Our sites move loaded pallets over long floor-level runs between receiving, production and dispatch, and drivers spend whole shifts on them.
We want a laser-guided, driverless low-lift pallet truck that fetches, carries and sets down pallets by itself.

1. Volume: 300 trucks a year. It is a middle-priced product: cost matters, but so does time out of service.
2. Load: 1,500 kg at a load centre of 600 mm.
3. Pallets: open-bottomed, 1,000 x 1,200 mm, with an entry 100 mm high. Lift them at least 90 mm clear of the floor, within 3 s.
4. Size: at most 1,850 mm long, 1,000 mm wide and 2,150 mm high. The outer turning radius is at most 1,450 mm.
5. Mass: at most 450 kg with batteries, because of our mezzanine floors.
6. Speed: at least 1.1 m/s empty and 0.9 m/s laden.
7. Floors: dry and indoors, with slopes to 3 % and hollows 3 mm deep.
8. Guidance: the reflectors on our walls are centred 1,900 mm above the floor.
9. Safety: ISO 3691-4, including its 200 mm test piece lying on the floor. Laden, on the slope and without power, the truck stops within 2 m.
10. Power: 48 V on board, with all consumers rated at 3,700 W together at most.
11. Charging: our docks give 48 V and 40 A through two sprung shoes, one above the other, 26 mm apart and centred 110 mm above the floor. Each presses with 100 N and reaches in past the truck's foremost edge. A full charge takes at most 2 h.
12. Service: batteries and electrics are reached from outside with hand tools.
13. Maker: a vehicle builder with cutting, folding, welding, machining and painting in house. Its suppliers cast, forge, mould, print, extrude and heat-treat, and assemble circuit boards.

---

**1. Carrying 1,500 kg on a truck of 450 kg**

The length limit leaves 650 mm of body ahead of 1,200 mm forks. A counterbalanced truck with wheels at the heel would need at least 1,500 x 600 / 650 = 1,385 kg of ballast, so it is out. The load has to stand on rollers inside the forks.

The drive wheel sits 260 mm ahead of the heel and the rollers 775 mm behind it, so the wheelbase is 1,035 mm. Raised, the rollers swing in to 707 mm and it is 967 mm. The rollers then take 1,500 x 860 / 967 = 1,334 kg of the payload. With the truck's share, each of the four carries about 350 kg; I buy 80 x 50 rollers rated at 420 kg.

**2. One wheel that drives and steers**

Two differential wheels would save the steering gear. But the fixed load rollers only allow turning about a point on their own line, and wheels a metre ahead of it would scrub. One steered wheel on the centreline works.

- **Force needed:** 1,890 kg on 3 % takes 556 N, and rolling resistance of about 2 % another 371 N.
- **Force given:** a 1,570 W, 5 N·m motor through 28:1 gives 125 N·m after losses. On a 115 mm radius that is 1,087 N.
- **Speed:** 3,000 rpm gives 1.29 m/s.
- **Steering needed:** at most about 0.8 x 4.7 kN x 35 mm = 130 N·m, with all friction at the tyre's edges.
- **Steering given:** 1.27 N·m x 35 x 123/20 = 273 N·m, or 235 after losses, at 84°/s.

Both motors stand still on the deck, and only the gearbox swivels, on a crossed roller bearing. So no cable twists over the ±95° range.

**3. Raising both ends with one cylinder**

Payload and fork frame weigh about 1,700 kg, or 16.7 kN. A trapezoidal screw that lifts 100 mm in 3 s at one third efficiency needs about 1.7 kW, and only 1,540 W remain beside the drives and controls. A ball screw fits that, but needs its own holding brake. A 50 mm cylinder needs 85 bar, holds on a check valve and is protected by a relief valve at 120 bar. The pump's 5.9 l/min gives 50 mm/s.

The cylinder pushes the battery box up 120 mm. Levers and upper links, both 190 mm between pins, keep it upright. They swing from 60 mm below level to 60 mm above, so the frame ends where it began and moves back only 10 mm in between. Cranks on the lever shaft push a rod in each fork, which swings the rollers down. The 50.8 mm shaft couples both forks.

Beside the tower, a front wall that ended at the battery box's floor would stand 122 mm above the deck's wing plate when raised, and come down on its edge like a blade. So the wall reaches 127 mm further down there, and still ends 5 mm below the top of the deck's wing plate when raised. Only the two slots that let the levers in at assembly end above it, by less than 4 mm, which is too little for a finger.

**4. A fork 10 mm lower than its pallet**

The forks' top is at 90 mm, and their walls reach down to 22 mm. That leaves room for an 80 mm roller under a 6.35 mm top. Each fork is a folded S355 channel, 160 mm wide. Behind the rocker's pin it overhangs by 565 mm: 3.5 kN x 283 mm = 980 N·m, about 72 MPa beside the window.

**5. Thirty kilonewtons in each push rod**

At the start of the lift a pair of rollers carries 6.5 kN on a 140 mm arm. On the 30 mm crank this becomes 30 kN. The rods' greased bushes, 25 x 30, see 40 MPa of the 70 they bear. The other pivots run dry.

The lever shaft turns on pins that overhang the pivot plates. From bush centre to plate centre, 32 kN x 27 mm would bend a pin of 25 mm, like those of the rods, to about 560 MPa. So these have 30 mm, which gives 560 x (25/30)³ = 324 MPa, and are 42CrMo4, hardened. The rockers' pins have only 20 mm, and 15.5 kN x 26.5 mm bends them to about 520 MPa. Their fatigue strength must be worked out, or they must be thickened. A rib inside the fork backs each pivot plate, because the lever's slot has cut the fork's top away beside it.

Weldments never leave two forks equally high. A screw with pitches of 2 and 1.5 mm changes each rod by 0.5 mm a turn, which moves the rollers by 2.3 mm.

**6. Keeping the drive wheel on the floor**

A single front wheel lets the truck roll, so it gets two castors, 458 mm apart. Rigid ones would take the drive wheel's load over a hollow. These are sprung: 710 N of preload against a stop, then 39 N/mm. Over 3 mm the drive wheel should keep about 1.4 kN empty and 3 kN laden.

**7. Seeing at 1,900 mm and at 190 mm**

A folded column 500 mm wide carries the head. The laser's window runs from the roof at 1,880 mm to 1,924 mm and so spans the reflectors' centre. Two safety scanners hang at the front corners, with their beam at 190 mm, below the top of the test piece. Slots and jack screws set height and level.

**8. Stopping without tipping**

The 6 N·m spring brake gives 6 x 28 / 0.115 = 1,460 N. It holds the laden truck on 7.9 %, and stops it from 1 m/s down 3 % in about 1.05 m when new, with rolling resistance left out. With wear, response time and allowances I estimate 1.73 m. A stronger brake would risk lifting the empty truck's rollers, at an estimated 0.39 g. Normal stops use the motor, on a watched ramp.

**9. Power across a moving gap**

Two 24 V, 60 Ah batteries ride in the box beside the cylinder. Four leads cross to the tower in hanging U-loops; the 9 mm ones roll at a radius of 84 mm. Charging contacts sit low in front, and are dead away from the dock.

**Making 300 a year**

- **Frames, column and covers:** laser-cut plate and sheet (plasma-cut above 20 mm), folded, MAG welded and powder-coated. This volume doesn't pay for press tools. Most bores that must align are reamed after welding, so some neighbours have holes for the reamer.
- **Deck:** 15.88 mm S355, milled after welding for the bearing's seat and the motors' faces.
- **Rockers:** investment-cast steel, since lugs, hubs and roller arms meet in one small piece.
- **Wheel hub:** sand-cast ductile iron, turned.
- **Pins, rod screws and gears:** 42CrMo4, turned; the gears are hobbed.
- **Bought:** motors, gearbox, bearings, rollers, castors, cylinder, pump, batteries, controllers, sensors.

**Assembly**

1. Screw castors and slewing bearing to the chassis.
2. Raise the gearbox with wheel and ring gear from below; fit motors and brake from above, and the pinion from below.
3. Bolt on column, head, pump and electrical plate.
4. Build the linkage on the bench and swing it into the fork frame.
5. Join both halves by lever, links and cylinder, and shim the pivots.
6. Fit batteries, cables and oil.
7. Fit contacts, skirt, scanners, shell and cover; level forks and scanners.

For service, the front shell comes off after six screws, and so does the battery cover, which then hangs on two hooks.

**Check against the brief**

- **Load, 1,500 kg:** not shown until lever pins, rocker pins and rod screws are proved; a load test is due.
- **Pallet entry:** met, with 10 mm to spare.
- **Lift:** met, 110 mm clear of 90 asked; the 120 mm stroke takes 2.4 s of 3.
- **Size:** met, 1,650 x 890 x 1,938 mm of 1,850 x 1,000 x 2,150.
- **Turning radius:** met, 1,282 mm of 1,450 over the bumper's corner.
- **Mass:** 390 kg estimated; to be weighed.
- **Speed:** met, 1.29 m/s with forks down and 1.0 m/s raised, against 1.1 and 0.9.
- **Slope:** met, 1,087 N against 927 N. **Hollows:** to be tested.
- **Reflectors:** met, 1,900 mm lies within the window's 1,880 to 1,924 mm.
- **ISO 3691-4:** not met until the gap behind the tower is closed and forks-first travel is settled, then to be tested. **Stopping within 2 m:** to be tested.
- **Power:** met, 1,570 + 400 + 1,500 + 190 = 3,660 W of 3,700.
- **Charging:** 2 h not shown; 60 Ah / (40 - 4) A = 1.7 h with the controls on, without the taper near full. The battery's maker must give that, and the buyer the docks' end voltage. **Shoes:** met, the contacts sit 26 mm apart around 110 mm, and the brake's 1,460 N hold against 200 N.
- **Service access:** met, six screws free the front shell, and six the battery cover.
- **Cost:** not costed. **Time out of service:** not shown. Parts, bench hours and repair times must be added up before release.

Trade-offs I accept, except where something must change:

- The battery box moves 8 to 18 mm behind the tower, a place to trap fingers. Shields close the tower's windows, and a scanner trip stops the lift. But the scanners don't see someone who stands over the forks, so soft rubber lips must close the gap at its top and sides, and along the deck, through the whole lift; they will wear. This need is missed so far. Their shape and fixing have to be worked out, since they must follow a gap that changes by 10 mm, and get past the shields, which stand 95 mm above the box, and the switches in the tower's back. A trial must then show how long they last.
- The lever pins bear 324 MPa, and a broken one drops the load, so their fatigue life must be worked out.
- The rod screws lie 9 mm under the line of thrust and bend. A break would drop a fork, so a fatigue test at full load must show that they last.
- Forks first, the truck is held to 0.3 m/s, but no safety device sees a person straight behind the tips. A risk assessment must settle whether it needs a rear scanner.
- Edges of large sheets are broken by hand, which costs bench time.

The model that follows doesn't have the lips behind the tower. Please don't release it for building until they close the gap, forks-first travel is settled, the lever and rocker pins are shown to last, the rod screws have passed their test, and costs and repair times are added up.

design.py (build123d, millimetres) builds the pieces and their assembly, and ends with product, the parts list, where each made piece names the folder of its shop programs. Its other words: bodies: what moves as one, the first standing still; joins: how the copies of a body hold; joints: a tree, each at 0 in the pose drawn; stops: copies that meet at the end of a range; loops: pins that close a linkage; couples: gears, screws, belts and cables; rolls: how it runs on the floor; springs: their two ends; cables: drawn only; order: each copy with the way it comes from, and how far; show: about six seconds of the product at work; along: threaded on before the wire is fixed; carries: the load of its use; yearly: how many are made in a year; spec: the ratings, loads, sizes and flows of such a product; drives: what moves each axis; tools: tool points with their payload; unit: two parts of one bought reducer or screw. Part 1 of 5:

FILE: design.py
"""Laser-guided low-lift pallet truck for 1500 kg. The forks point to -x, and their heel is x = 0."""

import math

from build123d import *


# Stock gauges of sheet and plate
SHIM_T, COVER_T, HEAD_T, WALL_T, BASE_T = 1.52, 1.9, 2.28, 3.04, 4.76
FORK_T, STRAP_T, PLATE_T, LUG_T, DECK_T, LINK_T, LEVER_LUG_T, ROD_T = 6.35, 7.94, 9.53, 12.7, 15.88, 19.05, 25.4, 31.75
EDGE_BREAK = 0.3  # where a hand meets a piece that is too large to tumble, its cut edges are brushed on the flat blank
CLEAR = {3: 3.4, 4: 4.5, 5: 5.5, 6: 6.6, 8: 9, 10: 11}  # clearance holes by thread
CLINCH = {4: (5.4, 7.9), 5: (6.4, 8.7)}  # hole and body of the self-clinching nuts, by thread
SIDES = (-1, 1)  # the near side, then the far side

# Forks, for open-bottomed pallets of 1000 x 1200 with an entry 100 high
FORK_L, FORK_W, FORK_Y, FORK_TOP, FORK_LOW = 1200, 160, 260, 90, 22
FORK_BEND, FORK_ROOT, ROOT_SLOT, ROOT_SLOT_X, ROOT_SLOT_R = 10, 100, 72, 15, 20  # the root reaches under the battery box
WINDOW_X, WINDOW_L, WINDOW_W = -705, 240, 84
NOSE_L, NOSE_SLOPE, NOSE_TIP, NOSE_BEND, NOSE_LOW, NOSE_DEEP = 140, 7, 48, 27, 42, 33
TIP_EYE_X, TIP_EYE_PITCH, TIP_WAY = -118, 24, (48, 42)  # fork tip sensor, from the nose's root, and its cable's way out
WEDGE_T, TIP_EYE_H = 4.5, 20  # a wedge under the sloping nose makes that sensor look level
TUBE_D, TUBE_WALL, TUBE_L, TUBE_X, TUBE_Y = 14.287, 1, 930, -990, 62  # keeps that cable off rocker and rollers, and passes its M8 plug

# Lift linkage: pivots as (x, z), forks lowered
LIFT = 120
LEVER_AT = (52, 122)
ARM = (180, 60)  # lever and upper links, from the fork frame to the chassis
CRANK = (36, -36)  # from the lever's shaft to the push rod
ROCKER_AT, ROCKER_L = (-635, 40), 140
ROCKER_CRANK = (7, 30)  # from the rocker's pin to the push rod
LINK_AT, LINK_Y = (116, 785), 160  # their lugs lie within a reamer's reach of the side plates
PIN_D, BIG_PIN_D, PIN_PLAY = 20, 25, 0.03  # pins are f7 in wrapped bushes to ISO 3547
BUSH_OD, BIG_BUSH_OD, BUSH_L, LONG_BUSH_L = 23, 28, 15, 25
LEVER_PIN_D, LEVER_BUSH_OD = 30, 34  # a broken lever pin drops the load, and one of 25 would bend to 560 MPa
CLIP_T, GROOVE_W, END_PLAY, PIN_END, PIN_LEAD, CENTRE_L = 1.2, 1.3, 1, 2.5, 1, 3  # circlips to DIN 471
LEVER_CLIP_T, LEVER_GROOVE_W = 1.5, 1.6
GROOVE_D = {PIN_D: 19, BIG_PIN_D: 23.9, LEVER_PIN_D: 28.6}
JAW, ROD_JAW = 27, 33  # gaps between the two plates that hold an upper link, and a push rod or a lever lug
# Where two weldments meet, lug, link and shaft have 3.8 mm or more on each side; a thrust washer and shims, chosen at assembly, fill it to 0.5
THRUST_T, THRUST_D, SHIM_RING_T, SHIM_RING_D = 1.5, {PIN_D: 36, LEVER_PIN_D: 47}, 2, {PIN_D: 28, LEVER_PIN_D: 42}
SET_GROOVE_W, SET_GROOVE_DEEP, SET_L, SHORT_SET_L = 6.5, 1.5, 10, 8  # M6 set screws and the grooves that they stand in
HEAD_PIN_PLAY = 0.25  # b11, since the spine ribs are reamed first and then welded on a mandrel
SHAFT_D, SHAFT_FLOAT, SPACER_D, SPACER_BORE = 50.8, 3.8, 34, 25.5
PIVOT_Y, PIVOT_TOP = 300, (140, 230)  # plates that carry the lever's pins close to the shaft
ROOT_RIB_REAR, ROOT_RIB_KNEE, ROOT_RIB_TIP, ROOT_PLATE_TOP = -200, -60, 14, 104  # they stiffen the fork where the lever passes its top
LEVER_PIN_PLAY = 0.06  # e7, since the shaft's seats are bored from either end
COLLAR_D, COLLAR_W, COLLAR_SET_L, COLLAR_GROOVE = 45, 16, 8, (8.5, 1)  # set collar to DIN 705, and its screw's groove in the lever's pin
ROCKER_W, ROCKER_GAP, ROCKER_R = 140, 107, 20
ROCKER_ARM_Y = (ROCKER_W + ROCKER_GAP) / 4
ROCKER_HUB_W, ROCKER_HUB_X, ROCKER_WEB_X = 115, -26, -54  # between the fork's bosses it floats 0.45 each way, and its arms clear the walls by 3.6
BOSS_D, BOSS_Y, ROCKER_PIN_L = 36, FORK_W / 2 - FORK_T - LUG_T / 2, FORK_W - 0.4  # the pin ends just inside the fork's flanks
ROLLER_D, ROLLER_HUB_D, ROLLER_BORE, ROLLER_W = 80, 62, 41, 50  # each carries 350 kg at the rated load
BALL_BEARING, ROLLER_SEAT = (20, 47, 14), 46.98  # 6204 and its seat N7

# Push rods, from the toe pin; 30 kN at the rated load is 40 MPa in their greased bushes, which bear 70
ROD_BUSH_L, ROD_EYE_R, NIPPLE_R, NIPPLE_ANGLES = 30, 19, 22, (150, -40)  # the nipples sit on the unloaded sides of toe and heel
ROD_TOP, ROD_LOW, ROD_AXIS, ROD_END_L = 11.5, -24, -6, 96
# A screw with two pitches joins rod end and rod, takes push and pull, and sets each fork's height: a turn moves the rollers 2.3 mm,
# there are four turns each way, and a nut on either side locks it
ROD_THREAD, ROD_PITCHES, ROD_ENGAGED, ROD_TAP_L = 24, (2, 1.5), 28, 40  # the pitch in the rod end, then that in the rod
ROD_NUT_FLATS, ROD_NUT_H, ROD_GAP, ROD_COLLAR_D, ROD_COLLAR_L, TOMMY_D = 32, 9, 10, 31, 14, 8
ROD_RELIEF_D, ROD_RELIEF_L, ROD_RELIEF_R = 21.3, 5, 2  # the screw lies under the line of thrust and bends, so its thread reliefs are rounded

# Battery box on the fork frame
BOX_L, BOX_TOP, BOX_RIDGE, BOX_EAVE = 178, 840, 86, 810
BOX_Y = FORK_Y + FORK_W / 2
CRANE_HOLE_D = 28  # in line with the upper links' pins, whose lugs are reamed through it
COVER_LOW, COVER_FOOT, COVER_BEND = 280, 42, 2
TRAY_Z, TIE_Z, TIE_H, RIB_Y, RIB_REAR = 334, 785, 34, 38, 75
APRON_Y, APRON_LOW, APRON_SLOT = 248, 203, 212  # beside the tower the front wall reaches past the wing plate's top even when raised
COVER_SCREWS = [(y, z) for z in (305, TIE_Z) for y in (-280, 0, 280)]
HOOK_Y, HOOK_DEEP, HOOK_PLAY = 230, 14, 1  # unscrewed, the cover hangs on the rear tie
GRIP_Z, GRIP_SIZE, GRIP_WALL, GRIP_LIP = 720, (110, 36, 18), 2, 6  # and is lifted off by two grips under its hooks
SHIELD_Y, SHIELD_TOP = (36, 184), 935  # plates on the box keep the tower's windows shut at every height
ISOLATOR_AT, ISOLATOR_SIZE, ISOLATOR_PITCH = (125, 280), (50, 70, 76), 54  # battery disconnect switch
BATTERY_SIZE, BATTERY_Y, BATTERY_EARS, BATTERY_EAR_T, BATTERY_POLES, BATTERY_CAN, POLE_X = (150, 255, 330), 196, 150, 4, 200, 80, 45
# The four leads that follow the lift hang in U-loops across the tower, from a clamp on the box's arm to one on the column.
# The loops roll at a radius of 84 mm for the 9 mm battery leads, and of 70 for the signal leads inside them
LOOP_X, LOOP_R, LOOP_PITCH, LEAD_D = 222, 77, (20, 14), ((9, 9), (5, 6))  # middle of the four, their pitches in x and y, and the outer and inner leads
CLAMP_SIZE, CLAMP_Z, CLAMP_PITCH, LEAD_WAY_Z, LEAD_WAY_D = (44, 34, 30), (715, 785), 16, 770, 40  # both clamps, and the hole in the box's wall
LOOP_W, LOOP_LOW, LOOP_HIGH, TRIM_T, TRIM_LIP = 60, 686, 914, 1.5, 5  # the arm's edged window in the column
HUB_AT, HUB_PITCH, HUB_PLUG_X, HUB_PLUG_D, PALLET_EYE_Z = (0, 235), 100, 20, 10, 62  # sensor hub with its M8 plugs, and pallet sensor

# Cylinder
RAM_X, RAM_FOOT_Z, RAM_CLOSED, RAM_BORE, RAM_ROD, RAM_TUBE, RAM_EYE_W = 113, 360, 325, 50, 30, 60, 30
RAM_JAW, RAM_SLOT, HOSE_X, HOSE_Z = 32, 70, 152, 712
# The G1/4 studs stand 17 clear of the barrel and 21 of the pump's motor, so that the hose's nuts of 19 across flats take a spanner
RAM_PORT, PUMP_PORT = (47, 0, 68), (0, -76, 26)  # the nuts' rims, from the foot pin and from the valve block's middle
PORT_D, PORT_PITCH, PORT_L, HOSE_END_L = 13.16, 1.337, 9, 53

# Chassis
DRIVE_X, DECK_Z, DECK_TAIL, DECK_TAIL_Y = 260, 303, 100, 215
DECK_TOP = DECK_Z + DECK_T
SKIRT_REAR, SKIRT_FRONT, SKIRT_Y, SKIRT_R = 184, 403, 325, 160
FOOT_TOP, FOOT_LOW, FOOT_REAR, FOOT_FRONT, FOOT_Y, FOOT_R, EDGE_T = 76, 48, 165, 438, 433, 66, 12
CASTOR_X, CASTOR_Y, CASTOR_D, CASTOR_W, CASTOR_H, CASTOR_OFF = 262, 229, 80, 40, 128, 38
CASTOR_PL, CASTOR_PW, CASTOR_PT, CASTOR_HX, CASTOR_HY, CASTOR_HOLE = 100, 85, 5, 80, 60, 9  # its top plate, which lies across the truck
CASTOR_HUB, CASTOR_AXLE, CASTOR_T, CASTOR_RACE, CASTOR_RH = 44, 12, 4, 64, 10  # its fork and swivel bearing
# Its wheel rides on a sprung arm, which 710 N hold on its rebound stop at ride height, so that the empty truck stays level up to 0.2 g sideways.
# The rate is 39 N/mm: over a 3 mm hollow the drive wheel keeps 1.4 kN empty and 3 kN laden
CASTOR_ARM, CASTOR_SWING, CASTOR_PLAY = 104, (0, 3.3), 0.5  # the wheel goes 6 up, from one end of the fork's slots to the other
SPRING_X, SPRING_D, SPRING_WIRE, SPRING_COILS, SPRING_FREE, SPRING_L = 32, 40, 8, 3.5, 66, 60  # 364 N/mm
CASTOR_SCREWS = (CASTOR_HY, CASTOR_HX)
PAD_Z = CASTOR_H + SHIM_T  # the shims are chosen so that the castors just touch the floor, and come out as the drive tyre wears
PAD_TOP, PAD_REAR = PAD_Z + LUG_T, CASTOR_X - 40  # post, side rib and lever lug all stand on the pad
FRAME_LOW, FRAME_Y, POST_OUT = 215, 185, 300  # ribs under the deck
BAR_WAY_D = 30  # the bar that reams both lever lugs in line passes the side ribs
DECK_CLAMPS = [(DRIVE_X + k * 95, y) for k in SIDES for y in (-130, 0, 130)]  # M6 screws hold the welded chassis on the mill's fixture
HANGER_W, HANGER_REAR_X, HANGER_FRONT_Y, SKIRT_SCREWS_Z = 30, 200, 142, (110, 265)
P_CLIP_Z, P_CLIP_OFF, P_CLIP_T, P_CLIP_W = (170, 220), 16, 1.8, 12  # clips on the front hangers keep the leads out of the wheels' way
WING_TIP, WING_W, SCANNER_AT, SCANNER_TOP = 44, 72, (338, 372), 278
# With the scanners at the top of their slots the beam runs under the 200 mm lying test piece of ISO 3691-4; the slots take it down to 130
SCAN_PLANE, SCAN_WINDOW, SCANNER_DROP = 190, 12, 60
BRACKET_PITCH, BRACKET_GAP, JACK_X = 30, 1.5, 16  # two screws draw each bracket up against two jack screws, which level it by 3 degrees each way
SCANNER_PITCH, SCANNER_SCREW_Z, SCANNER_SIDE = 34, -12, 60
SCANNER_PLUG_D, SCANNER_PLUG_L, SCANNER_PLUG_Z = 15, 36, 8.5  # the lead's M12 plug passes bracket, skirt and deck
SCANNER_WAY, SCANNER_WAY_D, SCANNER_WAY_Z = 75, 22, SCANNER_TOP + SCANNER_PLUG_Z  # angle on the skirt's corner, size and height of its hole
CHARGE_W, CHARGE_H, CHARGE_OUT, CHARGE_PLATE_T = 236, 68, 26, 8
CHARGE_Z = FOOT_TOP + CHARGE_H / 2
CONTACT_L, CONTACT_W, CONTACT_PITCH, CONTACT_SCREWS, CHARGE_SCREWS = 184, 17, 26, 150, (208, 32)
SLEEVE_D = 10  # brass sleeves take the terminals' clamp through the plastic plate
DECK_WAY, DECK_WAY_D, EDGE_WAY, EDGE_WAY_X = (320, 230), 30, (-170, 62), 378  # cable ways

# Drive and steering
WHEEL_D, WHEEL_W, WHEEL_SEAT, WHEEL_WEB, WHEEL_PILOT, WHEEL_PCD, WHEEL_RECESS = 230, 70, 170, (10, 20), 40, 72, 148
WHEEL_PRESS, WHEEL_LEAD_D, WHEEL_LEAD_L = 0.18, 169.5, 12
GEARBOX_TOP, LAY_Y, GEARBOX_PILOT, HELICAL, BEVEL = 268, 70, 60, 4, 7
MODULE, RING_TEETH, PINION_TEETH, BACKLASH, RING_W, RING_HUB, PINION_W = 2, 123, 20, 0.12, 14.5, 16, 18
STEER_Y = -MODULE * (RING_TEETH + PINION_TEETH) / 2
SLEW_BORE, SLEW_OD, SLEW_W, SLEW_TRACK, SLEW_PCD_IN, SLEW_PCD_OUT, SLEW_SINK, SLEW_SCREWS = 80, 165, 22, 124, 97, 148, 5.4, 10
SLEW_Z, RING_BOSS, RING_PILOT, RING_H = GEARBOX_TOP + RING_HUB, SLEW_TRACK - 10, SLEW_BORE - 0.04, RING_HUB + 2
SEAT_D, SEAT_DEEP, RELIEF_D, RELIEF_DEEP = SLEW_OD + 0.1, SLEW_Z + SLEW_W - DECK_Z, SLEW_TRACK + 8, 4.5
MOTOR_FLANGE, MOTOR_PILOT, MOTOR_PCD, MOTOR_FLANGE_T, MOTOR_L, MOTOR_SHAFT = 130, 110, 145, 12, 200, 22
FACED_DEEP, FACED_PLAY, FACED_R, DECK_LEAD = 1, 3, 10, 0.5  # both motors stand on faces that are milled after welding
MOTOR_Z = DECK_TOP - FACED_DEEP
COUPLING_D, COUPLING_HUB, COUPLING_GAP, SPIDER_D, SPIDER_T, SPIDER_LEG = 40, 14, 16, 20, 12, 26  # jaw coupling, size 19; its legs in degrees
COUPLING_Z = GEARBOX_TOP + COUPLING_HUB + COUPLING_GAP / 2
BRAKE_D, BRAKE_L, BRAKE_PCD, BRAKE_BORE, ENCODER_PITCH = 103, 49.8, 90, 19, 66
STEER_PILOT, STEER_PCD, STEER_FLANGE, STEER_FLANGE_T, STEER_SHAFT, STEER_KEY, PINION_Z = 50, 80, 70, 8, 14, 5, 265
# The servo's 1.27 N m pass its planetary gearbox and the ring gear, 215.25:1 in all: 273 N m before losses, and 84 degrees a second at 3000 rpm
PLANETARY, SUN_D, SUN_L, CARRIER_TOP = 35, 10, 14, 40
SERVO_ROTOR_D, SERVO_ROTOR_L, SERVO_ROTOR_Z, SERVO_GAP, SERVO_SHAFT, SERVO_SHAFT_TOP = 32, 56, 111, 0.5, 14, 204
KEYWAY_R = STEER_SHAFT / 2 + 2.3
STEER_RANGE, STOP_ANGLE, PEG_R, PEG_D, PEG_L, DOWEL_D = 95, 107, 100, 16, 28, 10
PEG_HOLE, DOWEL_HOLE = PEG_D - 0.03, DOWEL_D - 0.03  # reamed under size for pins m6

# Tower
TOWER_REAR, TOWER_FRONT, TOWER_Y, TOWER_TOP, COLUMN_BEND, SHELL_BEND, SHELL_GAP = 186, 345, 250, 1560, 4, 6, 5
TOWER_Z = DECK_TOP + PLATE_T
WALL_X = TOWER_REAR + WALL_T  # inner face of the column's back
TOWER_SCREWS = [(x, side * y) for side in SIDES for x, y in ((208, 130), (208, 226), (318, 192))]
TOWER_PINS = [(240, side * 222) for side in SIDES]
SHELF_Z, SHELF_FRONT, SHELF_WAY, SHELF_BOW = 752, 300, (323, 114), (341, 150)  # front and half width of its cable way
TIE_BAR_X, TIE_BAR_Z, TIE_BAR_H = 334, 917, 26  # the looms are tied to it
SHELL_EDGE = [(TOWER_REAR, 724), (275, 760), (275, 1440), (245, 1465), (245, TOWER_TOP)]  # (x, z) round the side panel
SHELL_SCREWS = [(266, z) for z in (480, 664, 1504)]
SHELL_PLAY = 0.4  # on each side, so that the coated shell slides over the coated column; its screws draw the legs in
SCREEN_W, SCREEN_H, SCREEN_Z, SCREEN_STUDS = 266, 160, 1428, (286, 130)
BUTTON_X, BUTTON_HOLE, BUTTONS_Z, STOP_Z, KEY_Z = 243, 22.3, [783 + 56 * k for k in range(4)], 1007, 1115
KEY_PLATE, SOCKET_Z = (44, 72, 1.5), BUTTONS_Z[-1]  # the hand charger's socket is on the far side
LIGHT_AT, LIGHT_W, LIGHT_L, LIGHT_PITCH, LIGHT_SLANT = (249, 1313), 40, 290, 220, 26
PUMP_AT, PUMP_Z, PUMP_EARS, BUFFER_L, KEY_WAY_D = (280, 172), 565, (90, 130), 20, 16
LIMITS = [(-215, 420), (0, 918)]  # (y, z) of the switches for lowered and raised
FAN_AT, FAN_PITCH, FAN_T, GUARD_T, SPEAKER_AT, SPEAKER_PITCH = (120, 1495), 71.5, 25, 1.6, (-100, 1495), 84
BEACON_AT, AERIAL_AT, HEAD_WAY = (263, 0), (240, -185), (326, 232)

# Electrical plate; each unit is (y, z, width, height, depth, plugs)
PANEL_Y, PANEL_Z, PANEL_POST = (-205, 235), (935, 1440), 10
PANEL_X = TOWER_REAR + PANEL_POST
PANEL_FACE = PANEL_X + FORK_T
PANEL_SCREWS = [(y, z) for y in (PANEL_Y[0] + 12, PANEL_Y[1] - 12) for z in (PANEL_Z[0] + 12, PANEL_Z[1] - 12)]
EAR_L, EAR_T, PLUG_PITCH, PLUG_H = 14, 3, 24, 10
UNITS = {
    "Precharge relay": (-53, 1000, 26, 80, 36, 3),
    "Fuse block": (0, 1000, 72, 80, 36, 9),
    "Main contactor": (64, 1000, 48, 80, 46, 6),
    "Pump contactor": (116, 1000, 48, 80, 46, 3),
    "Charge contactor": (168, 1000, 48, 80, 46, 3),
    "Traction drive": (165, 1160, 110, 160, 46, 8),
    "Steering drive": (55, 1160, 80, 130, 40, 7),
    "Motion controller": (-35, 1160, 76, 130, 40, 10),
    "Safety controller": (-130, 1172, 100, 154, 46, 17),
    "Converter": (165, 1345, 98, 140, 38, 9),
    "Computer": (5, 1340, 180, 120, 46, 5),
    "Network switch": (-135, 1340, 76, 120, 42, 5),
}
BOARD_AT, BOARD_SIZE, BOARD_T, BOARD_POST = (-135, 1005), (130, 90), 1.6, 16
BOARD_HOLES = [(x, y) for x in (-60, 0, 60) for y in (-40, 40)]
BOARD_PLUGS = {**{name: (22 * k - 44, -30) for k, name in enumerate(("BUTTONS", "PUMP", "24 V", "BRAKE", "VALVE"))},
               **{name: (16 * k - 48, 30) for k, name in enumerate(("LIGHT1", "LIGHT2", "BEACON", "FAN", "CAN", "SAFETY A", "SAFETY B"))}}

# Head
HEAD_KNEE, HEAD_TOP, HEAD_ROOF_Y, HEAD_FLOOR, HEAD_POST, HEAD_BEND = 1765, 1880, 138, 1755, 33, 3
HEAD_NOTCH, HEAD_NOTCH_R = [(TOWER_REAR, 1738), (234, 1676), (TOWER_REAR, 1606)], 40
PANE, PANE_T, PANE_LAP = [(245, 1730), (245, 1676), (325, 1607), (325, 1730)], 3, 7
HEAD_SCREWS = [(x, side * 231) for side in SIDES for x in (215, 290)]
LID_SCREWS, LID_LIP, LID_SCREW_Z = (-185, -95, 95, 185), 21, HEAD_FLOOR + 14
LASER_X, LASER_D, LASER_TOP, LASER_PITCH = 268, 68, 1938, 88
CAMERA_W, CAMERA_H, CAMERA_Z, CAMERA_X, CAMERA_PITCH = 170, 42, 1798, 330, 60

# Nylon cable bushes by their hole: (bore, lip)
CABLE_BUSHES, BUSH_LIP = {10: (7, 13), 16: (13, 19), 22: (19, 26), 30: (27, 33), 40: (36, 44)}, 1.5

ON = (Align.CENTER, Align.CENTER, Align.MIN)  # a solid that stands on its place


# ---------------------------------------------------------------- Shared sketches
def plus(a, b):
    return tuple(u + v for u, v in zip(a, b))


def polar(r, angle):
    return r * math.cos(math.radians(angle)), r * math.sin(math.radians(angle))


def outline(points, radius=0):
    """A polygon, drawn anticlockwise, with all its corners rounded."""
    area = sum(a[0] * b[1] - a[1] * b[0] for a, b in zip(points, [*points[1:], points[0]]))
    with BuildSketch() as shape:
        Polygon(*(points if area > 0 else points[::-1]), align=None)
        if radius:
            fillet(shape.vertices(), radius)
    return shape.sketch


def window(x0, x1, y0, y1, radius=0):
    return outline([(x0, y0), (x1, y0), (x1, y1), (x0, y1)], radius)


def folded(points, t, r):
    """Section of a sheet that is folded to the left along these outside corners, with the inside radius r."""
    with BuildSketch() as section:
        with BuildLine():
            FilletPolyline(*points, radius=r + t)
            offset(amount=t, side=Side.LEFT)
        make_face()
    return section.sketch


def brushed(blank, t, bores=()):
    """A sheet piece with the edges of its outline, of its windows and of the open bores of these sizes broken on both sides."""
    across = lambda edge: abs(edge.length - t) < 0.001
    with BuildPart() as sheet:
        add(blank)
        cuts = sheet.faces().filter_by(lambda face: any(map(across, face.edges())))
        mouths = [edge for edge in cuts.edges() if edge.is_closed and round(edge.length / math.pi, 1) in bores]
        chamfer([edge for edge in cuts.edges() if not across(edge) and not edge.is_closed] + mouths, EDGE_BREAK)
    return sheet.part


def lobe(a, ra, b, rb):
    """Two circles and the tangents between them."""
    way = math.degrees(math.atan2(b[1] - a[1], b[0] - a[0]))
    flare = math.degrees(math.acos((ra - rb) / math.dist(a, b)))
    with BuildSketch() as shape:
        add(outline([plus(c, polar(r, way + s * flare)) for c, r, s in ((a, ra, 1), (a, ra, -1), (b, rb, -1), (b, rb, 1))]))
        for centre, r in ((a, ra), (b, rb)):
            with Locations(centre):
                Circle(r)
    return shape.sketch


def holes(d, *places):
    with BuildSketch() as shape:
        with Locations(*places):
            Circle(d / 2)
    return shape.sketch


def rounded_front(rear, front, y, r):
    """A plan with two round corners in front."""
    with BuildSketch() as plan:
        add(window(rear, front, -y, y))
        fillet(plan.vertices().group_by(Axis.X)[-1], r)
    return plan.sketch


def u_plan(rear, front, y):
    return [(rear, -y), (front, -y), (front, y), (rear, y)]


def grid(centre, a, b):
    return [plus(centre, (i * a / 2, j * b / 2)) for i in SIDES for j in SIDES]


def ring(centre, pcd, count, start=0):
    return [plus(centre, polar(pcd / 2, start + 360 * k / count)) for k in range(count)]


def gear_outline(teeth):
    """Involute teeth of 20 degrees, the first one on +x."""
    pitch, pressure = MODULE * teeth / 2, math.radians(20)
    base, root, tip = pitch * math.cos(pressure), pitch - 1.25 * MODULE, pitch + MODULE
    involute = lambda a: math.tan(a) - a
    half = lambda r: math.degrees((math.pi * MODULE / 2 - BACKLASH) / (2 * pitch) + involute(pressure) - involute(math.acos(min(base / r, 1))))
    radii = [max(root, base) + (tip - max(root, base)) * k / 4 for k in range(5)]
    step = 360 / teeth
    with BuildLine() as tooth:
        for flank in SIDES:
            Spline(*[polar(r, flank * half(r)) for r in radii])
            if root < base:
                Line(polar(root, flank * half(root)), polar(base, flank * half(root)))
        ThreePointArc(polar(tip, -half(tip)), (tip, 0), polar(tip, half(tip)))
        ThreePointArc(polar(root, half(root)), polar(root, step / 2), polar(root, step - half(root)))
    return Face(Wire([edge.rotate(Axis.Z, k * step) for k in range(teeth) for edge in tooth.edges()]))


# Places that follow from the sizes
LEVER_END, LINK_END, ROD_HEEL = plus(LEVER_AT, ARM), plus(LINK_AT, ARM), plus(LEVER_AT, CRANK)
ROD_TOE, ROLLER_AT = plus(ROCKER_AT, ROCKER_CRANK), plus(ROCKER_AT, (-ROCKER_L, 0))
RAM_FOOT, RAM_HEAD, DRIVE_AT, STEER_AT = (RAM_X, RAM_FOOT_Z), (RAM_X, RAM_FOOT_Z + RAM_CLOSED), (DRIVE_X, 0), (DRIVE_X, STEER_Y)
NOSE_X, BOX_WALL_X, TRAY_TOP, CAP_Z = NOSE_L - FORK_L, BOX_L - FORK_T, TRAY_Z + FORK_T, TOWER_TOP - BASE_T
BATTERY_TOP = TRAY_TOP + BATTERY_SIZE[2]
BATTERY_SCREWS = [(side * BATTERY_Y + k * BATTERY_EARS / 2, BATTERY_TOP + 14) for side in SIDES for k in SIDES]
PUMP_SCREWS, FAN_STUDS = grid((PUMP_AT[1], PUMP_Z), *PUMP_EARS), grid(FAN_AT, FAN_PITCH, FAN_PITCH)
SPEAKER_STUDS = [plus(SPEAKER_AT, (k * SPEAKER_PITCH / 2, 0)) for k in SIDES]
HUB_SCREWS = [plus(HUB_AT, (k * HUB_PITCH / 2, 0)) for k in SIDES]
LIGHT_SCREWS = [plus(LIGHT_AT, (0, k * LIGHT_PITCH / 2)) for k in SIDES]
UNIT_SCREWS = [(y, z + k * (h + EAR_L) / 2) for y, z, w, h, *_ in UNITS.values() for k in SIDES]
BOARD_SCREWS = [plus(BOARD_AT, at) for at in BOARD_HOLES]
STOP_PINS = [plus(DRIVE_AT, polar(PEG_R, 90 + k * STOP_ANGLE)) for k in SIDES]
DECK_THREADS = {5: ring(DRIVE_AT, SLEW_PCD_OUT, SLEW_SCREWS) + ring(STEER_AT, STEER_PCD, 4, 45), 8: ring(DRIVE_AT, MOTOR_PCD, 4, 45), 10: TOWER_SCREWS, 12: [(DRIVE_X, PEG_R)]}
SKIRT_CORNER = (SKIRT_FRONT - SKIRT_R, SKIRT_Y - SKIRT_R)
CONTACT_HOLES = grid((0, 0), CONTACT_SCREWS, CONTACT_PITCH)
BRACKET_SCREWS, BRACKET_JACKS = [(0, k * BRACKET_PITCH / 2) for k in SIDES], [(k * JACK_X, 0) for k in SIDES]  # from the scanner's axis, which looks along +x
BRACKET_Z, BRACKET_BACK = DECK_TOP - BRACKET_GAP, -SCANNER_SIDE / 2 - BASE_T
MOTOR_FACES = [(DRIVE_AT, MOTOR_FLANGE + 2 * FACED_PLAY, MOTOR_PILOT), (STEER_AT, STEER_FLANGE + 2 * FACED_PLAY, STEER_PILOT)]
LINK_GRIP, ROD_GRIP, FOOT_GRIP, HEAD_GRIP = JAW + 2 * LUG_T, ROD_JAW + 2 * LUG_T, RAM_JAW + 2 * LUG_T, 2 * (RIB_Y + PLATE_T)
SHAFT_L, SHAFT_SEAT_L, SPACER_L = 2 * (PIVOT_Y - SHAFT_FLOAT), LONG_BUSH_L + 3, RIB_Y - RAM_JAW / 2 - 0.3
LEVER_PIN_TAIL, COLLAR_AT = BOX_Y + PLATE_T / 2 - (SHAFT_L / 2 - SHAFT_SEAT_L + 2), (PLATE_T + END_PLAY + COLLAR_W) / 2  # from the side plate's middle
ROD_SHANK, ROD_SCREW_X = ROD_GAP + ROD_NUT_H + ROD_ENGAGED, ROD_END_L + ROD_NUT_H + ROD_GAP + ROD_COLLAR_L / 2
ROD_L, ROD_START = (ROD_HEEL[0] - ROD_TOE[0], ROD_HEEL[1] - ROD_TOE[1]), 2 * ROD_SCREW_X - ROD_END_L
CASTOR_AXLE_Z, CASTOR_CROWN = CASTOR_D / 2 - CASTOR_H, -CASTOR_PT - CASTOR_RH  # from the top of the castor's plate
CASTOR_PIVOT, SPRING_TOP = (CASTOR_ARM - CASTOR_OFF, CASTOR_AXLE_Z), CASTOR_CROWN - CASTOR_T
ISOLATOR_DROP = LINK_AT[1] - BOX_TOP + FORK_T
ISOLATOR_STUDS = [((-ISOLATOR_SIZE[0] / 2 - 8, 16, ISOLATOR_DROP), (-1, 0, 0)), ((-12, -ISOLATOR_SIZE[1] / 2 - 8, ISOLATOR_DROP), (0, -1, 0))]
ISOLATOR_SCREWS = [plus(ISOLATOR_AT, (0, k * ISOLATOR_PITCH / 2)) for k in SIDES]
CLAMP_SCREWS, CLAMP_Y = [(0, k * CLAMP_PITCH / 2) for k in SIDES], LOOP_R + CLAMP_SIZE[1] / 2
TUBE_Z = FORK_TOP - FORK_T - TUBE_D / 2


# ---------------------------------------------------------------- Fork frame
def fork_blank():
    y, knee = FORK_W / 2, ROCKER_AT[0] - 30
    with BuildPart() as fork:
        with BuildSketch(Plane.YZ.offset(NOSE_X)):
            add(folded([(y, FORK_LOW), (y, FORK_TOP), (-y, FORK_TOP), (-y, FORK_LOW)], FORK_T, FORK_BEND))
        extrude(amount=FORK_ROOT - NOSE_X, dir=(1, 0, 0))
        with BuildSketch(Plane.XZ):  # the walls taper from the rocker's pin to the nose
            add(outline([(NOSE_X, FORK_LOW), (knee, FORK_LOW), (NOSE_X, NOSE_LOW)]))
            add(holes(PIN_D, ROCKER_AT))
            add(holes(16, TIP_WAY))  # the tip sensor's cable leaves here
        extrude(amount=FORK_W, both=True, mode=Mode.SUBTRACT)
        with BuildSketch(Plane.XY.offset(FORK_TOP)):
            with Locations((WINDOW_X, 0)):
                RectangleRounded(WINDOW_L, WINDOW_W, 20)
            add(window(ROOT_SLOT_X, FORK_ROOT + 2 * ROOT_SLOT_R, -ROOT_SLOT / 2, ROOT_SLOT / 2, ROOT_SLOT_R))  # for the lever; the fork's pull passes round its corners
        extrude(amount=-FORK_T, mode=Mode.SUBTRACT)
    return fork.part


def make_fork():
    return brushed(fork_blank(), FORK_T, bores=(PIN_D,))


def nose_plan(inset=0):
    y, tip = FORK_W / 2 - inset, NOSE_TIP / 2 - inset / 2
    return [(0, y), (-NOSE_L / 2 + inset / 3, y), (inset - NOSE_L, tip), (inset - NOSE_L, -tip), (-NOSE_L / 2 + inset / 3, -y), (0, -y)]


def level_under_nose(drop):
    """A level place this far under the nose's top at the tip sensor, as seen from the nose."""
    return Location((TIP_EYE_X, 0, -FORK_T), (0, NOSE_SLOPE, 0)) * Pos(0, 0, -drop)


def nose_blank():
    with BuildPart() as top:
        with BuildSketch() as plan:
            add(outline(nose_plan(1)))
            fillet(plan.vertices().filter_by(lambda v: v.X < -1), NOSE_BEND + WALL_T - 1)
            add(window(-0.8, 0, -FORK_W, FORK_W), mode=Mode.SUBTRACT)  # root gap of the butt weld
        extrude(amount=-FORK_T)
    return top.part


def make_nose_top():
    with BuildPart() as top:
        add(nose_blank())
        with BuildSketch(Plane(level_under_nose(1))):  # the sensor's screws stand square to the floor
            add(holes(3, *[(0, k * TIP_EYE_PITCH / 2) for k in SIDES]))
        extrude(amount=FORK_T + 2, mode=Mode.SUBTRACT)
    return top.part


def make_tip_wedge():
    half, rise = 6, 6 * math.tan(math.radians(NOSE_SLOPE))
    with BuildPart() as wedge:
        with BuildSketch(Plane.XZ):
            add(outline([(-half, 0), (half, 0), (half, WEDGE_T + rise), (-half, WEDGE_T - rise)]))
        extrude(amount=TIP_EYE_PITCH / 2 + 4, both=True)
        with BuildSketch():
            add(holes(CLEAR[3], *[(0, k * TIP_EYE_PITCH / 2) for k in SIDES]))
        extrude(amount=2 * WEDGE_T, mode=Mode.SUBTRACT)
    return wedge.part


def make_fork_boss():
    """Doubles the fork's wall from inside at the rocker's pin, and takes its set screw from below."""
    with BuildPart() as boss:
        with BuildSketch(Plane.XZ):
            Circle(BOSS_D / 2)
            Circle(PIN_D / 2, mode=Mode.SUBTRACT)
        extrude(amount=LUG_T / 2, both=True)
        with BuildSketch():
            Circle(3)
        extrude(amount=-BOSS_D, mode=Mode.SUBTRACT)
    return boss.part


def make_nose_rim():
    lean, deep = math.tan(math.radians(NOSE_SLOPE)), FORK_TOP - NOSE_LOW
    with BuildPart() as rim:
        with BuildSketch(Plane.XY.offset(-FORK_T)):
            add(folded(nose_plan(), WALL_T, NOSE_BEND))
        extrude(amount=deep, dir=(0, 0, -1))
        with BuildSketch(Plane.XZ):  # square to the floor at the fork, and shallower toward the tip
            add(outline([(0, 0), (-deep * lean, -deep), (-52, -NOSE_DEEP), (-NOSE_L - 5, -NOSE_DEEP), (-NOSE_L - 5, 0)]))
        extrude(amount=FORK_W, both=True, mode=Mode.INTERSECT)
        with BuildSketch(Plane.YZ.offset(-NOSE_L)):  # the sensor looks through here
            add(holes(10, (0, -FORK_T - 12)))
        extrude(amount=2 * WALL_T, mode=Mode.SUBTRACT)
    return rim.part


def side_plate_blank():
    with BuildPart() as plate:
        with BuildSketch(Plane.XZ) as side:
            add(outline([(0, FORK_LOW), (BOX_L, FORK_LOW), (BOX_L, BOX_TOP), (BOX_RIDGE, BOX_TOP), (3, BOX_EAVE), (3, COVER_LOW - 4), (0, COVER_LOW - 10)]))
            fillet(side.vertices().group_by(Axis.X)[-1], 5)
            add(holes(LEVER_PIN_D, LEVER_AT), mode=Mode.SUBTRACT)
            add(holes(CRANE_HOLE_D, LINK_AT), mode=Mode.SUBTRACT)
        extrude(amount=PLATE_T / 2, both=True)
    return plate.part


def make_side_plate():
    return brushed(side_plate_blank(), PLATE_T, bores=(LEVER_PIN_D, CRANE_HOLE_D))


def make_pivot_plate():
    with BuildPart() as plate:
        with BuildSketch(Plane.XZ):
            add(outline([(PLATE_T, FORK_TOP), (FORK_ROOT, FORK_TOP), (FORK_ROOT, PIVOT_TOP[0]), (PLATE_T + 12, PIVOT_TOP[1]), (PLATE_T, PIVOT_TOP[1])]))
            add(holes(LEVER_PIN_D, LEVER_AT), mode=Mode.SUBTRACT)
        extrude(amount=LINK_T / 2, both=True)
    return plate.part


def make_root_rib():
    top = FORK_TOP - FORK_T
    with BuildPart() as rib:  # under the pivot plate
        with BuildSketch(Plane.XZ):
            add(outline([(ROOT_RIB_REAR, top), (ROOT_RIB_REAR, top - ROOT_RIB_TIP), (ROOT_RIB_KNEE, FORK_LOW), (FORK_ROOT, FORK_LOW), (FORK_ROOT, top)]))
        extrude(amount=LINK_T / 2, both=True)
    return rib.part


def make_root_plate():
    with BuildPart() as plate:  # ties rib and pivot plate to the side plate
        with BuildSketch(Plane.YZ):
            with Locations((0, FORK_LOW)):
                Rectangle(BOX_Y - PIVOT_Y, ROOT_PLATE_TOP - FORK_LOW, align=(Align.CENTER, Align.MIN))
        extrude(amount=PLATE_T)
    return plate.part


def make_cable_tube():
    with BuildPart() as tube:
        Cylinder(TUBE_D / 2, TUBE_L, align=ON)
        Cylinder(TUBE_D / 2 - TUBE_WALL, TUBE_L, align=ON, mode=Mode.SUBTRACT)
    return tube.part


def heel_plate_blank():
    inner = FORK_Y - FORK_W / 2
    with BuildPart() as plate:
        with BuildSketch(Plane.YZ):
            add(window(-BOX_Y, BOX_Y, FORK_TOP, TRAY_Z))
            add(window(-inner, inner, FORK_LOW, FORK_TOP))
            add(holes(6, *COVER_SCREWS[:3]), mode=Mode.SUBTRACT)
            add(holes(4, *HUB_SCREWS), mode=Mode.SUBTRACT)
            add(holes(12, (0, PALLET_EYE_Z)), mode=Mode.SUBTRACT)
        extrude(amount=PLATE_T)
    return plate.part


def make_heel_plate():
    return brushed(heel_plate_blank(), PLATE_T)


def front_wall_blank():
    with BuildPart() as wall:
        with BuildSketch(Plane.YZ):
            add(window(-BOX_Y, BOX_Y, TRAY_Z - 4, BOX_TOP - FORK_T))
            for side in SIDES:  # aprons beside the tower, each with a slot that lets the outer lever plate in at assembly
                lever_y, half = side * (FORK_Y + (ROD_JAW + LUG_T) / 2), LUG_T / 2 + SHAFT_FLOAT
                add(window(side * APRON_Y, side * BOX_Y, APRON_LOW, TRAY_Z - 4))
                add(window(lever_y - half, lever_y + half, APRON_LOW - 10, APRON_SLOT, 4), mode=Mode.SUBTRACT)
            add(window(-RAM_SLOT / 2, RAM_SLOT / 2, DECK_Z, RAM_FOOT_Z + 32, 8), mode=Mode.SUBTRACT)  # passes the cylinder's lugs
            add(window(-16, 16, DECK_Z, RAM_FOOT_Z + RAM_PORT[2] + HOSE_END_L + 6, 15), mode=Mode.SUBTRACT)  # for the hose's end
            add(window(-20, 20, HOSE_Z - LIFT - 45, HOSE_Z + 20, 15), mode=Mode.SUBTRACT)  # for the hose
            for side in SIDES:  # for the upper links
                add(window(side * LINK_Y - JAW / 2, side * LINK_Y + JAW / 2, LINK_AT[1] - 46, BOX_TOP + 10, 4), mode=Mode.SUBTRACT)
            add(holes(LEAD_WAY_D, (-LOOP_R, LEAD_WAY_Z)), mode=Mode.SUBTRACT)  # passes the leads with their lugs and plugs
            add(holes(KEY_WAY_D, *PUMP_SCREWS), mode=Mode.SUBTRACT)  # a key reaches the pump's screws once the far battery is out
            add(holes(6, *BATTERY_SCREWS), mode=Mode.SUBTRACT)
        extrude(amount=FORK_T)
    return wall.part


def make_front_wall():
    return brushed(front_wall_blank(), FORK_T)


def make_battery_tray():
    with BuildPart() as tray:
        with BuildSketch():
            add(window(0, BOX_WALL_X, -BOX_Y, BOX_Y))
            add(window(RIB_REAR + 2, BOX_L + 20, -RAM_SLOT / 2, RAM_SLOT / 2, 8), mode=Mode.SUBTRACT)  # for the cylinder
            add(holes(16, (HUB_PLUG_X, 0)), mode=Mode.SUBTRACT)  # cable way
        extrude(amount=FORK_T)
    return tray.part


def top_plate_blank():
    with BuildPart() as plate:
        with BuildSketch():
            add(window(BOX_RIDGE, BOX_L, -BOX_Y, BOX_Y))
            add(holes(14, ISOLATOR_AT), mode=Mode.SUBTRACT)  # for the battery disconnect
            add(holes(CLEAR[6], *ISOLATOR_SCREWS), mode=Mode.SUBTRACT)
        extrude(amount=FORK_T)
    return plate.part


def make_top_plate():
    return brushed(top_plate_blank(), FORK_T)


def make_window_shield():
    half = (SHIELD_Y[1] - SHIELD_Y[0]) / 2
    with BuildPart() as shield:
        with BuildSketch(Plane.YZ) as front:
            add(window(-half, half, BOX_TOP, SHIELD_TOP))
            fillet(front.vertices().group_by(Axis.Y)[-1], 15)
        extrude(amount=-FORK_T)
    return shield.part


def clamp_plate(root):
    """Reaches forward from a wall, and takes the screws of a lead clamp."""
    with BuildPart() as plate:
        with BuildSketch(Plane.XZ) as side:
            add(window(root - LOOP_X, CLAMP_SIZE[0] / 2, -CLAMP_SIZE[2] / 2 - 2, CLAMP_SIZE[2] / 2 + 2))
            fillet(side.vertices().group_by(Axis.X)[-1], 4)
            add(holes(5, *CLAMP_SCREWS), mode=Mode.SUBTRACT)
        extrude(amount=FORK_T / 2, both=True)
    return plate.part


def make_loop_arm():
    return clamp_plate(BOX_L)


def make_rear_tie():
    with BuildPart() as tie:
        with BuildSketch(Plane.YZ):
            add(window(-BOX_Y, BOX_Y, TIE_Z - TIE_H / 2, TIE_Z + TIE_H / 2))
            add(holes(6, *COVER_SCREWS[3:]), mode=Mode.SUBTRACT)
        extrude(amount=PLATE_T)
    return tie.part


def make_spine_rib():
    top = BOX_TOP - FORK_T
    with BuildPart() as rib:
        with BuildSketch(Plane.XZ):
            add(outline([(RIB_REAR, TRAY_TOP), (BOX_WALL_X, TRAY_TOP), (BOX_WALL_X, top), (BOX_RIDGE + 8, top), (RIB_REAR, top - 50)]))
            add(holes(BIG_PIN_D, RAM_HEAD), mode=Mode.SUBTRACT)
            add(window(RAM_X - 20, RAM_X + 20, DECK_Z, RAM_FOOT_Z + 22, 18), mode=Mode.SUBTRACT)  # way in for the foot pin
        extrude(amount=PLATE_T / 2, both=True)
    return rib.part


def make_box_lug():
    (x, z), top = LINK_AT, BOX_TOP - FORK_T
    with BuildPart() as lug:
        with BuildSketch(Plane.XZ):
            add(outline([(x - 22, z), (x, z - 22), (BOX_WALL_X, z - 40), (BOX_WALL_X, top), (x - 22, top)]))
            add(holes(44, LINK_AT))
            add(holes(PIN_D, LINK_AT), mode=Mode.SUBTRACT)
        extrude(amount=LUG_T / 2, both=True)
    return lug.part


def roof(x, under=0):
    """Height of the battery cover's outer face, which is just clear of the side plates, or of a face so far under it."""
    rise = (BOX_TOP - BOX_EAVE) / (BOX_RIDGE - 3)
    return BOX_EAVE + rise * (x - 3) + 2.4 - under * math.hypot(1, rise)


def battery_cover_blank():
    y, t, r = BOX_Y + PLATE_T + 0.3 + COVER_T, COVER_T, COVER_BEND
    with BuildPart() as cover:
        with BuildSketch(Plane.XY.offset(COVER_LOW)):
            add(window(-t, BOX_L, -y, y, r + t))
            add(window(0, BOX_L - t, t - y, y - t, r), mode=Mode.SUBTRACT)
        extrude(amount=BOX_TOP - COVER_LOW, dir=(0, 0, 1))
        with BuildSketch(Plane.XZ):  # the returns narrow downward and follow the roof
            add(outline([(-t, COVER_LOW), (COVER_FOOT, COVER_LOW), (BOX_RIDGE, roof(BOX_RIDGE) - 2.4), (6, roof(6) - 2.4), (6, BOX_EAVE - 5), (-t, BOX_EAVE - 5)]))
        extrude(amount=y + 1, both=True, mode=Mode.INTERSECT)
        with BuildSketch(Plane.XZ):
            add(folded([(BOX_RIDGE - 1, roof(BOX_RIDGE - 1)), (-t, roof(-t)), (-t, BOX_EAVE - 20)], t, r))
        extrude(amount=y - t - r - 1.5, both=True)
        with BuildSketch(Plane.YZ):
            add(holes(CLEAR[6], *COVER_SCREWS))
            with Locations(*[(side * HOOK_Y, GRIP_Z) for side in SIDES]):
                RectangleRounded(GRIP_SIZE[0] + 0.2, GRIP_SIZE[1] + 0.2, 6.1)
        extrude(amount=-t, mode=Mode.SUBTRACT)
    return cover.part


def make_battery_cover():
    return brushed(battery_cover_blank(), COVER_T)


def make_cover_hook():
    seat, jaw = TIE_Z + TIE_H / 2, PLATE_T + HOOK_PLAY
    with BuildPart() as hook:  # welded into the cover's eave
        with BuildSketch(Plane.XZ):
            add(outline([(0, seat), (jaw, seat), (jaw, seat - HOOK_DEEP + 6), (jaw + 4, seat - HOOK_DEEP), (jaw + 10, seat - HOOK_DEEP),
                         (40, roof(40, COVER_T)), (3, roof(3, COVER_T)), (0, roof(0, COVER_T) - 3)]))
        extrude(amount=BASE_T / 2, both=True)
    return hook.part


# ---------------------------------------------------------------- Lift linkage
def make_lever_shaft():
    r, bore = SHAFT_D / 2, LEVER_BUSH_OD / 2
    with BuildPart() as shaft:
        Cylinder(r, SHAFT_L, align=ON)
        with Locations((0, 0, 0), (0, 0, SHAFT_L)):  # seats H7 for the bushes, bored once the plates are welded on
            Cylinder(bore, 2 * SHAFT_SEAT_L, mode=Mode.SUBTRACT)
        ends = shaft.edges().group_by(Axis.Z)
        chamfer(ends[0] + ends[-1], PIN_LEAD)
    return shaft.part


def make_lever_plate():
    with BuildPart() as plate:
        with BuildSketch(Plane.XZ):
            add(lobe((0, 0), 39, ARM, 22))
            add(lobe((0, 0), 39, CRANK, 24))
            Circle(SHAFT_D / 2 + 0.2, mode=Mode.SUBTRACT)
            add(holes(PIN_D, ARM), mode=Mode.SUBTRACT)
            add(holes(BIG_PIN_D, CRANK), mode=Mode.SUBTRACT)
        extrude(amount=LUG_T / 2, both=True)
    return plate.part


def rod_eye(centre, angle):
    """An eye with a flat for its grease nipple."""
    with BuildSketch() as eye:
        with Locations(Location(centre, angle)):
            Circle(ROD_EYE_R)
            add(outline([polar(ROD_EYE_R, -50), (NIPPLE_R, -6), (NIPPLE_R, 6), polar(ROD_EYE_R, 50)]))
    return eye.sketch


def nipple_place(centre, angle):
    x, z = plus(centre, polar(NIPPLE_R, angle))
    return Location((x, 0, z), (0, 90 - angle, 0))


def rod_axis(x):
    return Location((x, 0, ROD_AXIS), (0, 90, 0))


def push_rod_blank(stock=0):
    """From the toe pin; it ducks under the fork's top."""
    x = ROD_L[0]
    with BuildPart() as blank:
        with BuildSketch(Plane.XZ):
            add(outline([(ROD_START - stock, ROD_LOW), (x - 50, ROD_LOW), plus(ROD_L, polar(ROD_EYE_R, -55)), plus(ROD_L, polar(ROD_EYE_R, 110)), (x - 58, ROD_TOP), (ROD_START - stock, ROD_TOP)]))
            add(rod_eye(ROD_L, NIPPLE_ANGLES[1]))
        extrude(amount=ROD_T / 2, both=True)
    return blank.part


def rod_end_blank(stock=0):
    """It clears the rocker's pin when the forks are up."""
    with BuildPart() as blank:
        with BuildSketch(Plane.XZ):
            add(outline([(0, -9), (28, -9), (48, ROD_LOW), (ROD_END_L + stock, ROD_LOW), (ROD_END_L + stock, ROD_TOP), (30, ROD_TOP), polar(ROD_EYE_R, 76)]))
            add(rod_eye((0, 0), NIPPLE_ANGLES[0]))
        extrude(amount=ROD_T / 2, both=True)
    return blank.part


def bored_rod(blank, eye, angle, thread_x):
    """A blank with the seat H7 of its bush, its grease way and the screw's thread."""
    with BuildPart() as rod:
        add(blank)
        with BuildSketch(Plane.XZ):
            add(holes(BIG_BUSH_OD, eye))
        extrude(amount=ROD_T, both=True, mode=Mode.SUBTRACT)
        with Locations(nipple_place(eye, angle)):
            Hole(3, NIPPLE_R)
        with Locations(rod_axis(thread_x)):
            Cylinder(ROD_THREAD / 2, ROD_TAP_L, align=ON, mode=Mode.SUBTRACT)
    return rod.part


def make_push_rod():
    return bored_rod(brushed(push_rod_blank(), ROD_T), ROD_L, NIPPLE_ANGLES[1], ROD_START)


def make_rod_end():
    return bored_rod(rod_end_blank(), (0, 0), NIPPLE_ANGLES[0], ROD_END_L - ROD_TAP_L)

def make_rod_screw():
    """The coarser thread points to -z; a tommy bar turns the collar from below."""
    with BuildPart() as screw:
        Cylinder(ROD_THREAD / 2, ROD_COLLAR_L + 2 * ROD_SHANK)
        chamfer(screw.edges().filter_by(GeomType.CIRCLE), PIN_LEAD)
        Cylinder(ROD_COLLAR_D / 2, ROD_COLLAR_L + 2 * ROD_RELIEF_R)
        with BuildSketch(Plane.XZ):  # the thread reliefs run into the collar's faces
            for side in SIDES:
                add(window(ROD_RELIEF_D / 2, ROD_COLLAR_D, side * ROD_COLLAR_L / 2, side * (ROD_COLLAR_L / 2 + ROD_RELIEF_L), ROD_RELIEF_R))
        revolve(axis=Axis.Z, mode=Mode.SUBTRACT)
        for plane in (Plane.XZ, Plane.YZ):
            with BuildSketch(plane):
                Circle(TOMMY_D / 2)
            extrude(amount=ROD_COLLAR_D, both=True, mode=Mode.SUBTRACT)
    return screw.part


def make_upper_link():
    with BuildPart() as link:
        with BuildSketch(Plane.XZ):
            add(lobe((0, 0), 18, ARM, 18))
            add(holes(BUSH_OD, (0, 0), ARM), mode=Mode.SUBTRACT)
        extrude(amount=LINK_T / 2, both=True)
    return link.part


def rocker_casting():
    nose = (ROCKER_CRANK[0] + ROD_EYE_R - ROCKER_R, 0)
    with BuildPart() as rocker:
        with BuildSketch(Plane.XZ):
            add(lobe(nose, ROCKER_R, (-ROCKER_L, 0), ROCKER_R))
            add(holes(32, ROCKER_CRANK), mode=Mode.SUBTRACT)  # room for the crank pin's circlips
        extrude(amount=ROCKER_W / 2, both=True)
        with BuildSketch(Plane.XZ):  # crank lugs
            add(lobe(nose, ROCKER_R, ROCKER_CRANK, ROD_EYE_R))
            add(outline([(-36, 0), (0, 0), ROCKER_CRANK, plus(ROCKER_CRANK, (-12, 14.5)), (-36, ROCKER_R)]))
        extrude(amount=ROD_GRIP / 2 - 0.2, both=True)
        with BuildSketch():
            add(window(-2 * ROCKER_L, ROCKER_WEB_X, -ROCKER_GAP / 2, ROCKER_GAP / 2, 12))  # room for the rollers,
            add(window(-ROD_EYE_R, 60, -ROD_JAW / 2 - 0.3, ROD_JAW / 2 + 0.3, 5))  # for the rod end
            for side in SIDES:  # and for the fork's bosses
                add(window(ROCKER_HUB_X, 60, side * ROCKER_HUB_W / 2, side * ROCKER_W, 5))
        extrude(amount=60, both=True, mode=Mode.SUBTRACT)
    return rocker.part


def make_rocker():
    with BuildPart() as rocker:
        add(rocker_casting())
        with BuildSketch(Plane.XZ):
            Circle(BUSH_OD / 2)
            add(holes(BIG_PIN_D, ROCKER_CRANK))
            add(holes(PIN_D, (-ROCKER_L, 0)))
        extrude(amount=ROCKER_W, both=True, mode=Mode.SUBTRACT)
        with BuildSketch(Plane.XY):  # a set screw in each arm holds the axle
            add(holes(6, *[(-ROCKER_L, k * ROCKER_ARM_Y) for k in SIDES]))
        extrude(amount=ROCKER_R, mode=Mode.SUBTRACT)
    return rocker.part


def clip_groove(d, grip, side, wide=GROOVE_W):
    """(middle, width, diameter) of the groove for a circlip beside what a pin grips about z = 0."""
    return side * (grip + END_PLAY + wide) / 2, wide, GROOVE_D[d]


def set_groove(d, z, wide=SET_GROOVE_W, deep=SET_GROOVE_DEEP):
    return z, wide, d - 2 * deep


def pin_end(grip, wide=GROOVE_W):
    return (grip + END_PLAY) / 2 + wide + PIN_END


def clipped(d, grip, play=PIN_PLAY):
    return d - play, -pin_end(grip), pin_end(grip), [clip_groove(d, grip, side) for side in SIDES]


def flush(length, screw_z):
    return PIN_D - PIN_PLAY, -length / 2, length / 2, [set_groove(PIN_D, side * screw_z) for side in SIDES]


PINS = {  # diameter, both ends, grooves
    "Link pin": clipped(PIN_D, LINK_GRIP),
    "Lug pin": clipped(PIN_D, ROD_GRIP),
    "Rod pin": clipped(BIG_PIN_D, ROD_GRIP),
    "Foot pin": clipped(BIG_PIN_D, FOOT_GRIP),
    "Head pin": clipped(BIG_PIN_D, HEAD_GRIP, HEAD_PIN_PLAY),
    "Rocker pin": flush(ROCKER_PIN_L, BOSS_Y),
    "Roller axle": flush(ROCKER_W, ROCKER_ARM_Y),
    "Lever pin": (LEVER_PIN_D - LEVER_PIN_PLAY, -pin_end(PLATE_T, LEVER_GROOVE_W), LEVER_PIN_TAIL,
                  [clip_groove(LEVER_PIN_D, PLATE_T, -1, LEVER_GROOVE_W), set_groove(LEVER_PIN_D, COLLAR_AT, *COLLAR_GROOVE)]),
}


def grooved_pin(d, low, high, grooves):
    with BuildPart() as pin:
        add(drum(d, low, high))
        chamfer(pin.edges().filter_by(GeomType.CIRCLE), PIN_LEAD)
        for z, wide, floor in grooves:
            with Locations((0, 0, z)):
                Cylinder(d, wide, mode=Mode.SUBTRACT)
                Cylinder(floor / 2, wide)
        if high - low > 3 * d:  # centre hole
            with Locations((0, 0, high - CENTRE_L / 2)):
                Cone(0, CENTRE_L * math.tan(math.radians(30)), CENTRE_L, mode=Mode.SUBTRACT)
    return pin.part


def make_lever_pin():
    """A circlip outside and a set collar inside hold it to the side plate; its tail passes the pivot plate and carries the lever's shaft."""
    return grooved_pin(*PINS["Lever pin"])


def make_link_pin():
    return grooved_pin(*PINS["Link pin"])


def make_lug_pin():
    return grooved_pin(*PINS["Lug pin"])


def make_rod_pin():
    return grooved_pin(*PINS["Rod pin"])


def make_rocker_pin():
    return grooved_pin(*PINS["Rocker pin"])


def make_roller_axle():
    return grooved_pin(*PINS["Roller axle"])


def make_foot_pin():
    return grooved_pin(*PINS["Foot pin"])


def make_head_pin():
    return grooved_pin(*PINS["Head pin"])


def make_eye_spacer():
    with BuildPart() as spacer:
        Cylinder(SPACER_D / 2, SPACER_L, align=ON)
        Cylinder(SPACER_BORE / 2, SPACER_L, align=ON, mode=Mode.SUBTRACT)
        chamfer(spacer.edges().filter_by(GeomType.CIRCLE), 0.5)
    return spacer.part


# ---------------------------------------------------------------- Chassis
def deck_blank():
    inset = WALL_T + 0.5
    with BuildPart() as deck:
        with BuildSketch():
            add(rounded_front(SKIRT_REAR, SKIRT_FRONT - inset, SKIRT_Y - inset, SKIRT_R - inset))
            add(window(DECK_TAIL, DRIVE_X, -DECK_TAIL_Y, DECK_TAIL_Y, 12))
        extrude(amount=DECK_T)
        with BuildSketch():
            add(holes(DECK_WAY_D, *[(DECK_WAY[0], side * DECK_WAY[1]) for side in SIDES]))
            add(holes(MOTOR_PILOT, DRIVE_AT))
            add(holes(STEER_PILOT, STEER_AT))
            add(holes(PEG_HOLE, *STOP_PINS))
            add(holes(DOWEL_HOLE, *TOWER_PINS))
            add(holes(CLEAR[6], *DECK_CLAMPS))
            for d, places in DECK_THREADS.items():
                add(holes(d, *places))
        extrude(amount=DECK_T, mode=Mode.SUBTRACT)
    return deck.part


def make_deck():
    with BuildPart() as deck:
        add(deck_blank())
        with Locations(DRIVE_AT):  # seat of the slewing bearing's outer ring, its lead-in, and relief over the inner ring
            Cylinder(SEAT_D / 2, SEAT_DEEP, align=ON, mode=Mode.SUBTRACT)
            Cone(SEAT_D / 2 + DECK_LEAD, SEAT_D / 2, DECK_LEAD, align=ON, mode=Mode.SUBTRACT)
            Cylinder(RELIEF_D / 2, RELIEF_DEEP, align=ON, mode=Mode.SUBTRACT)
        for at, side, pilot in MOTOR_FACES:  # the motors' faces, and the lead-ins of their pilots
            with BuildSketch(Plane.XY.offset(DECK_T)):
                with Locations(at):
                    RectangleRounded(side, side, FACED_R)
            extrude(amount=-FACED_DEEP, mode=Mode.SUBTRACT)
            with Locations((*at, DECK_T - FACED_DEEP - DECK_LEAD)):
                Cone(pilot / 2, pilot / 2 + DECK_LEAD, DECK_LEAD, align=ON, mode=Mode.SUBTRACT)
    return deck.part


def make_cross_rib():
    y = FRAME_Y + PLATE_T / 2 + 10
    with BuildPart() as rib:
        with BuildSketch(Plane.YZ):
            add(outline([(-y, DECK_Z), (-y, FRAME_LOW + 15), (-y + 15, FRAME_LOW), (y - 15, FRAME_LOW), (y, FRAME_LOW + 15), (y, DECK_Z)]))
        extrude(amount=LUG_T / 2, both=True)
    return rib.part


def make_side_rib():
    rear, front = RAM_X + LUG_T / 2, CASTOR_X - PLATE_T / 2
    with BuildPart() as rib:
        with BuildSketch(Plane.XZ):
            add(outline([(rear, DECK_Z), (rear, FRAME_LOW + 15), (PAD_REAR, PAD_TOP), (front, PAD_TOP), (front, DECK_Z)]))
            add(holes(BAR_WAY_D, LEVER_END), mode=Mode.SUBTRACT)
        extrude(amount=PLATE_T / 2, both=True)
    return rib.part


def make_castor_post():
    inner = FRAME_Y - 8
    with BuildPart() as post:
        with BuildSketch(Plane.YZ):
            add(outline([(inner, DECK_Z), (inner, PAD_TOP), (CASTOR_Y + 48, PAD_TOP), (POST_OUT, DECK_Z)]))
        extrude(amount=PLATE_T / 2, both=True)
    return post.part
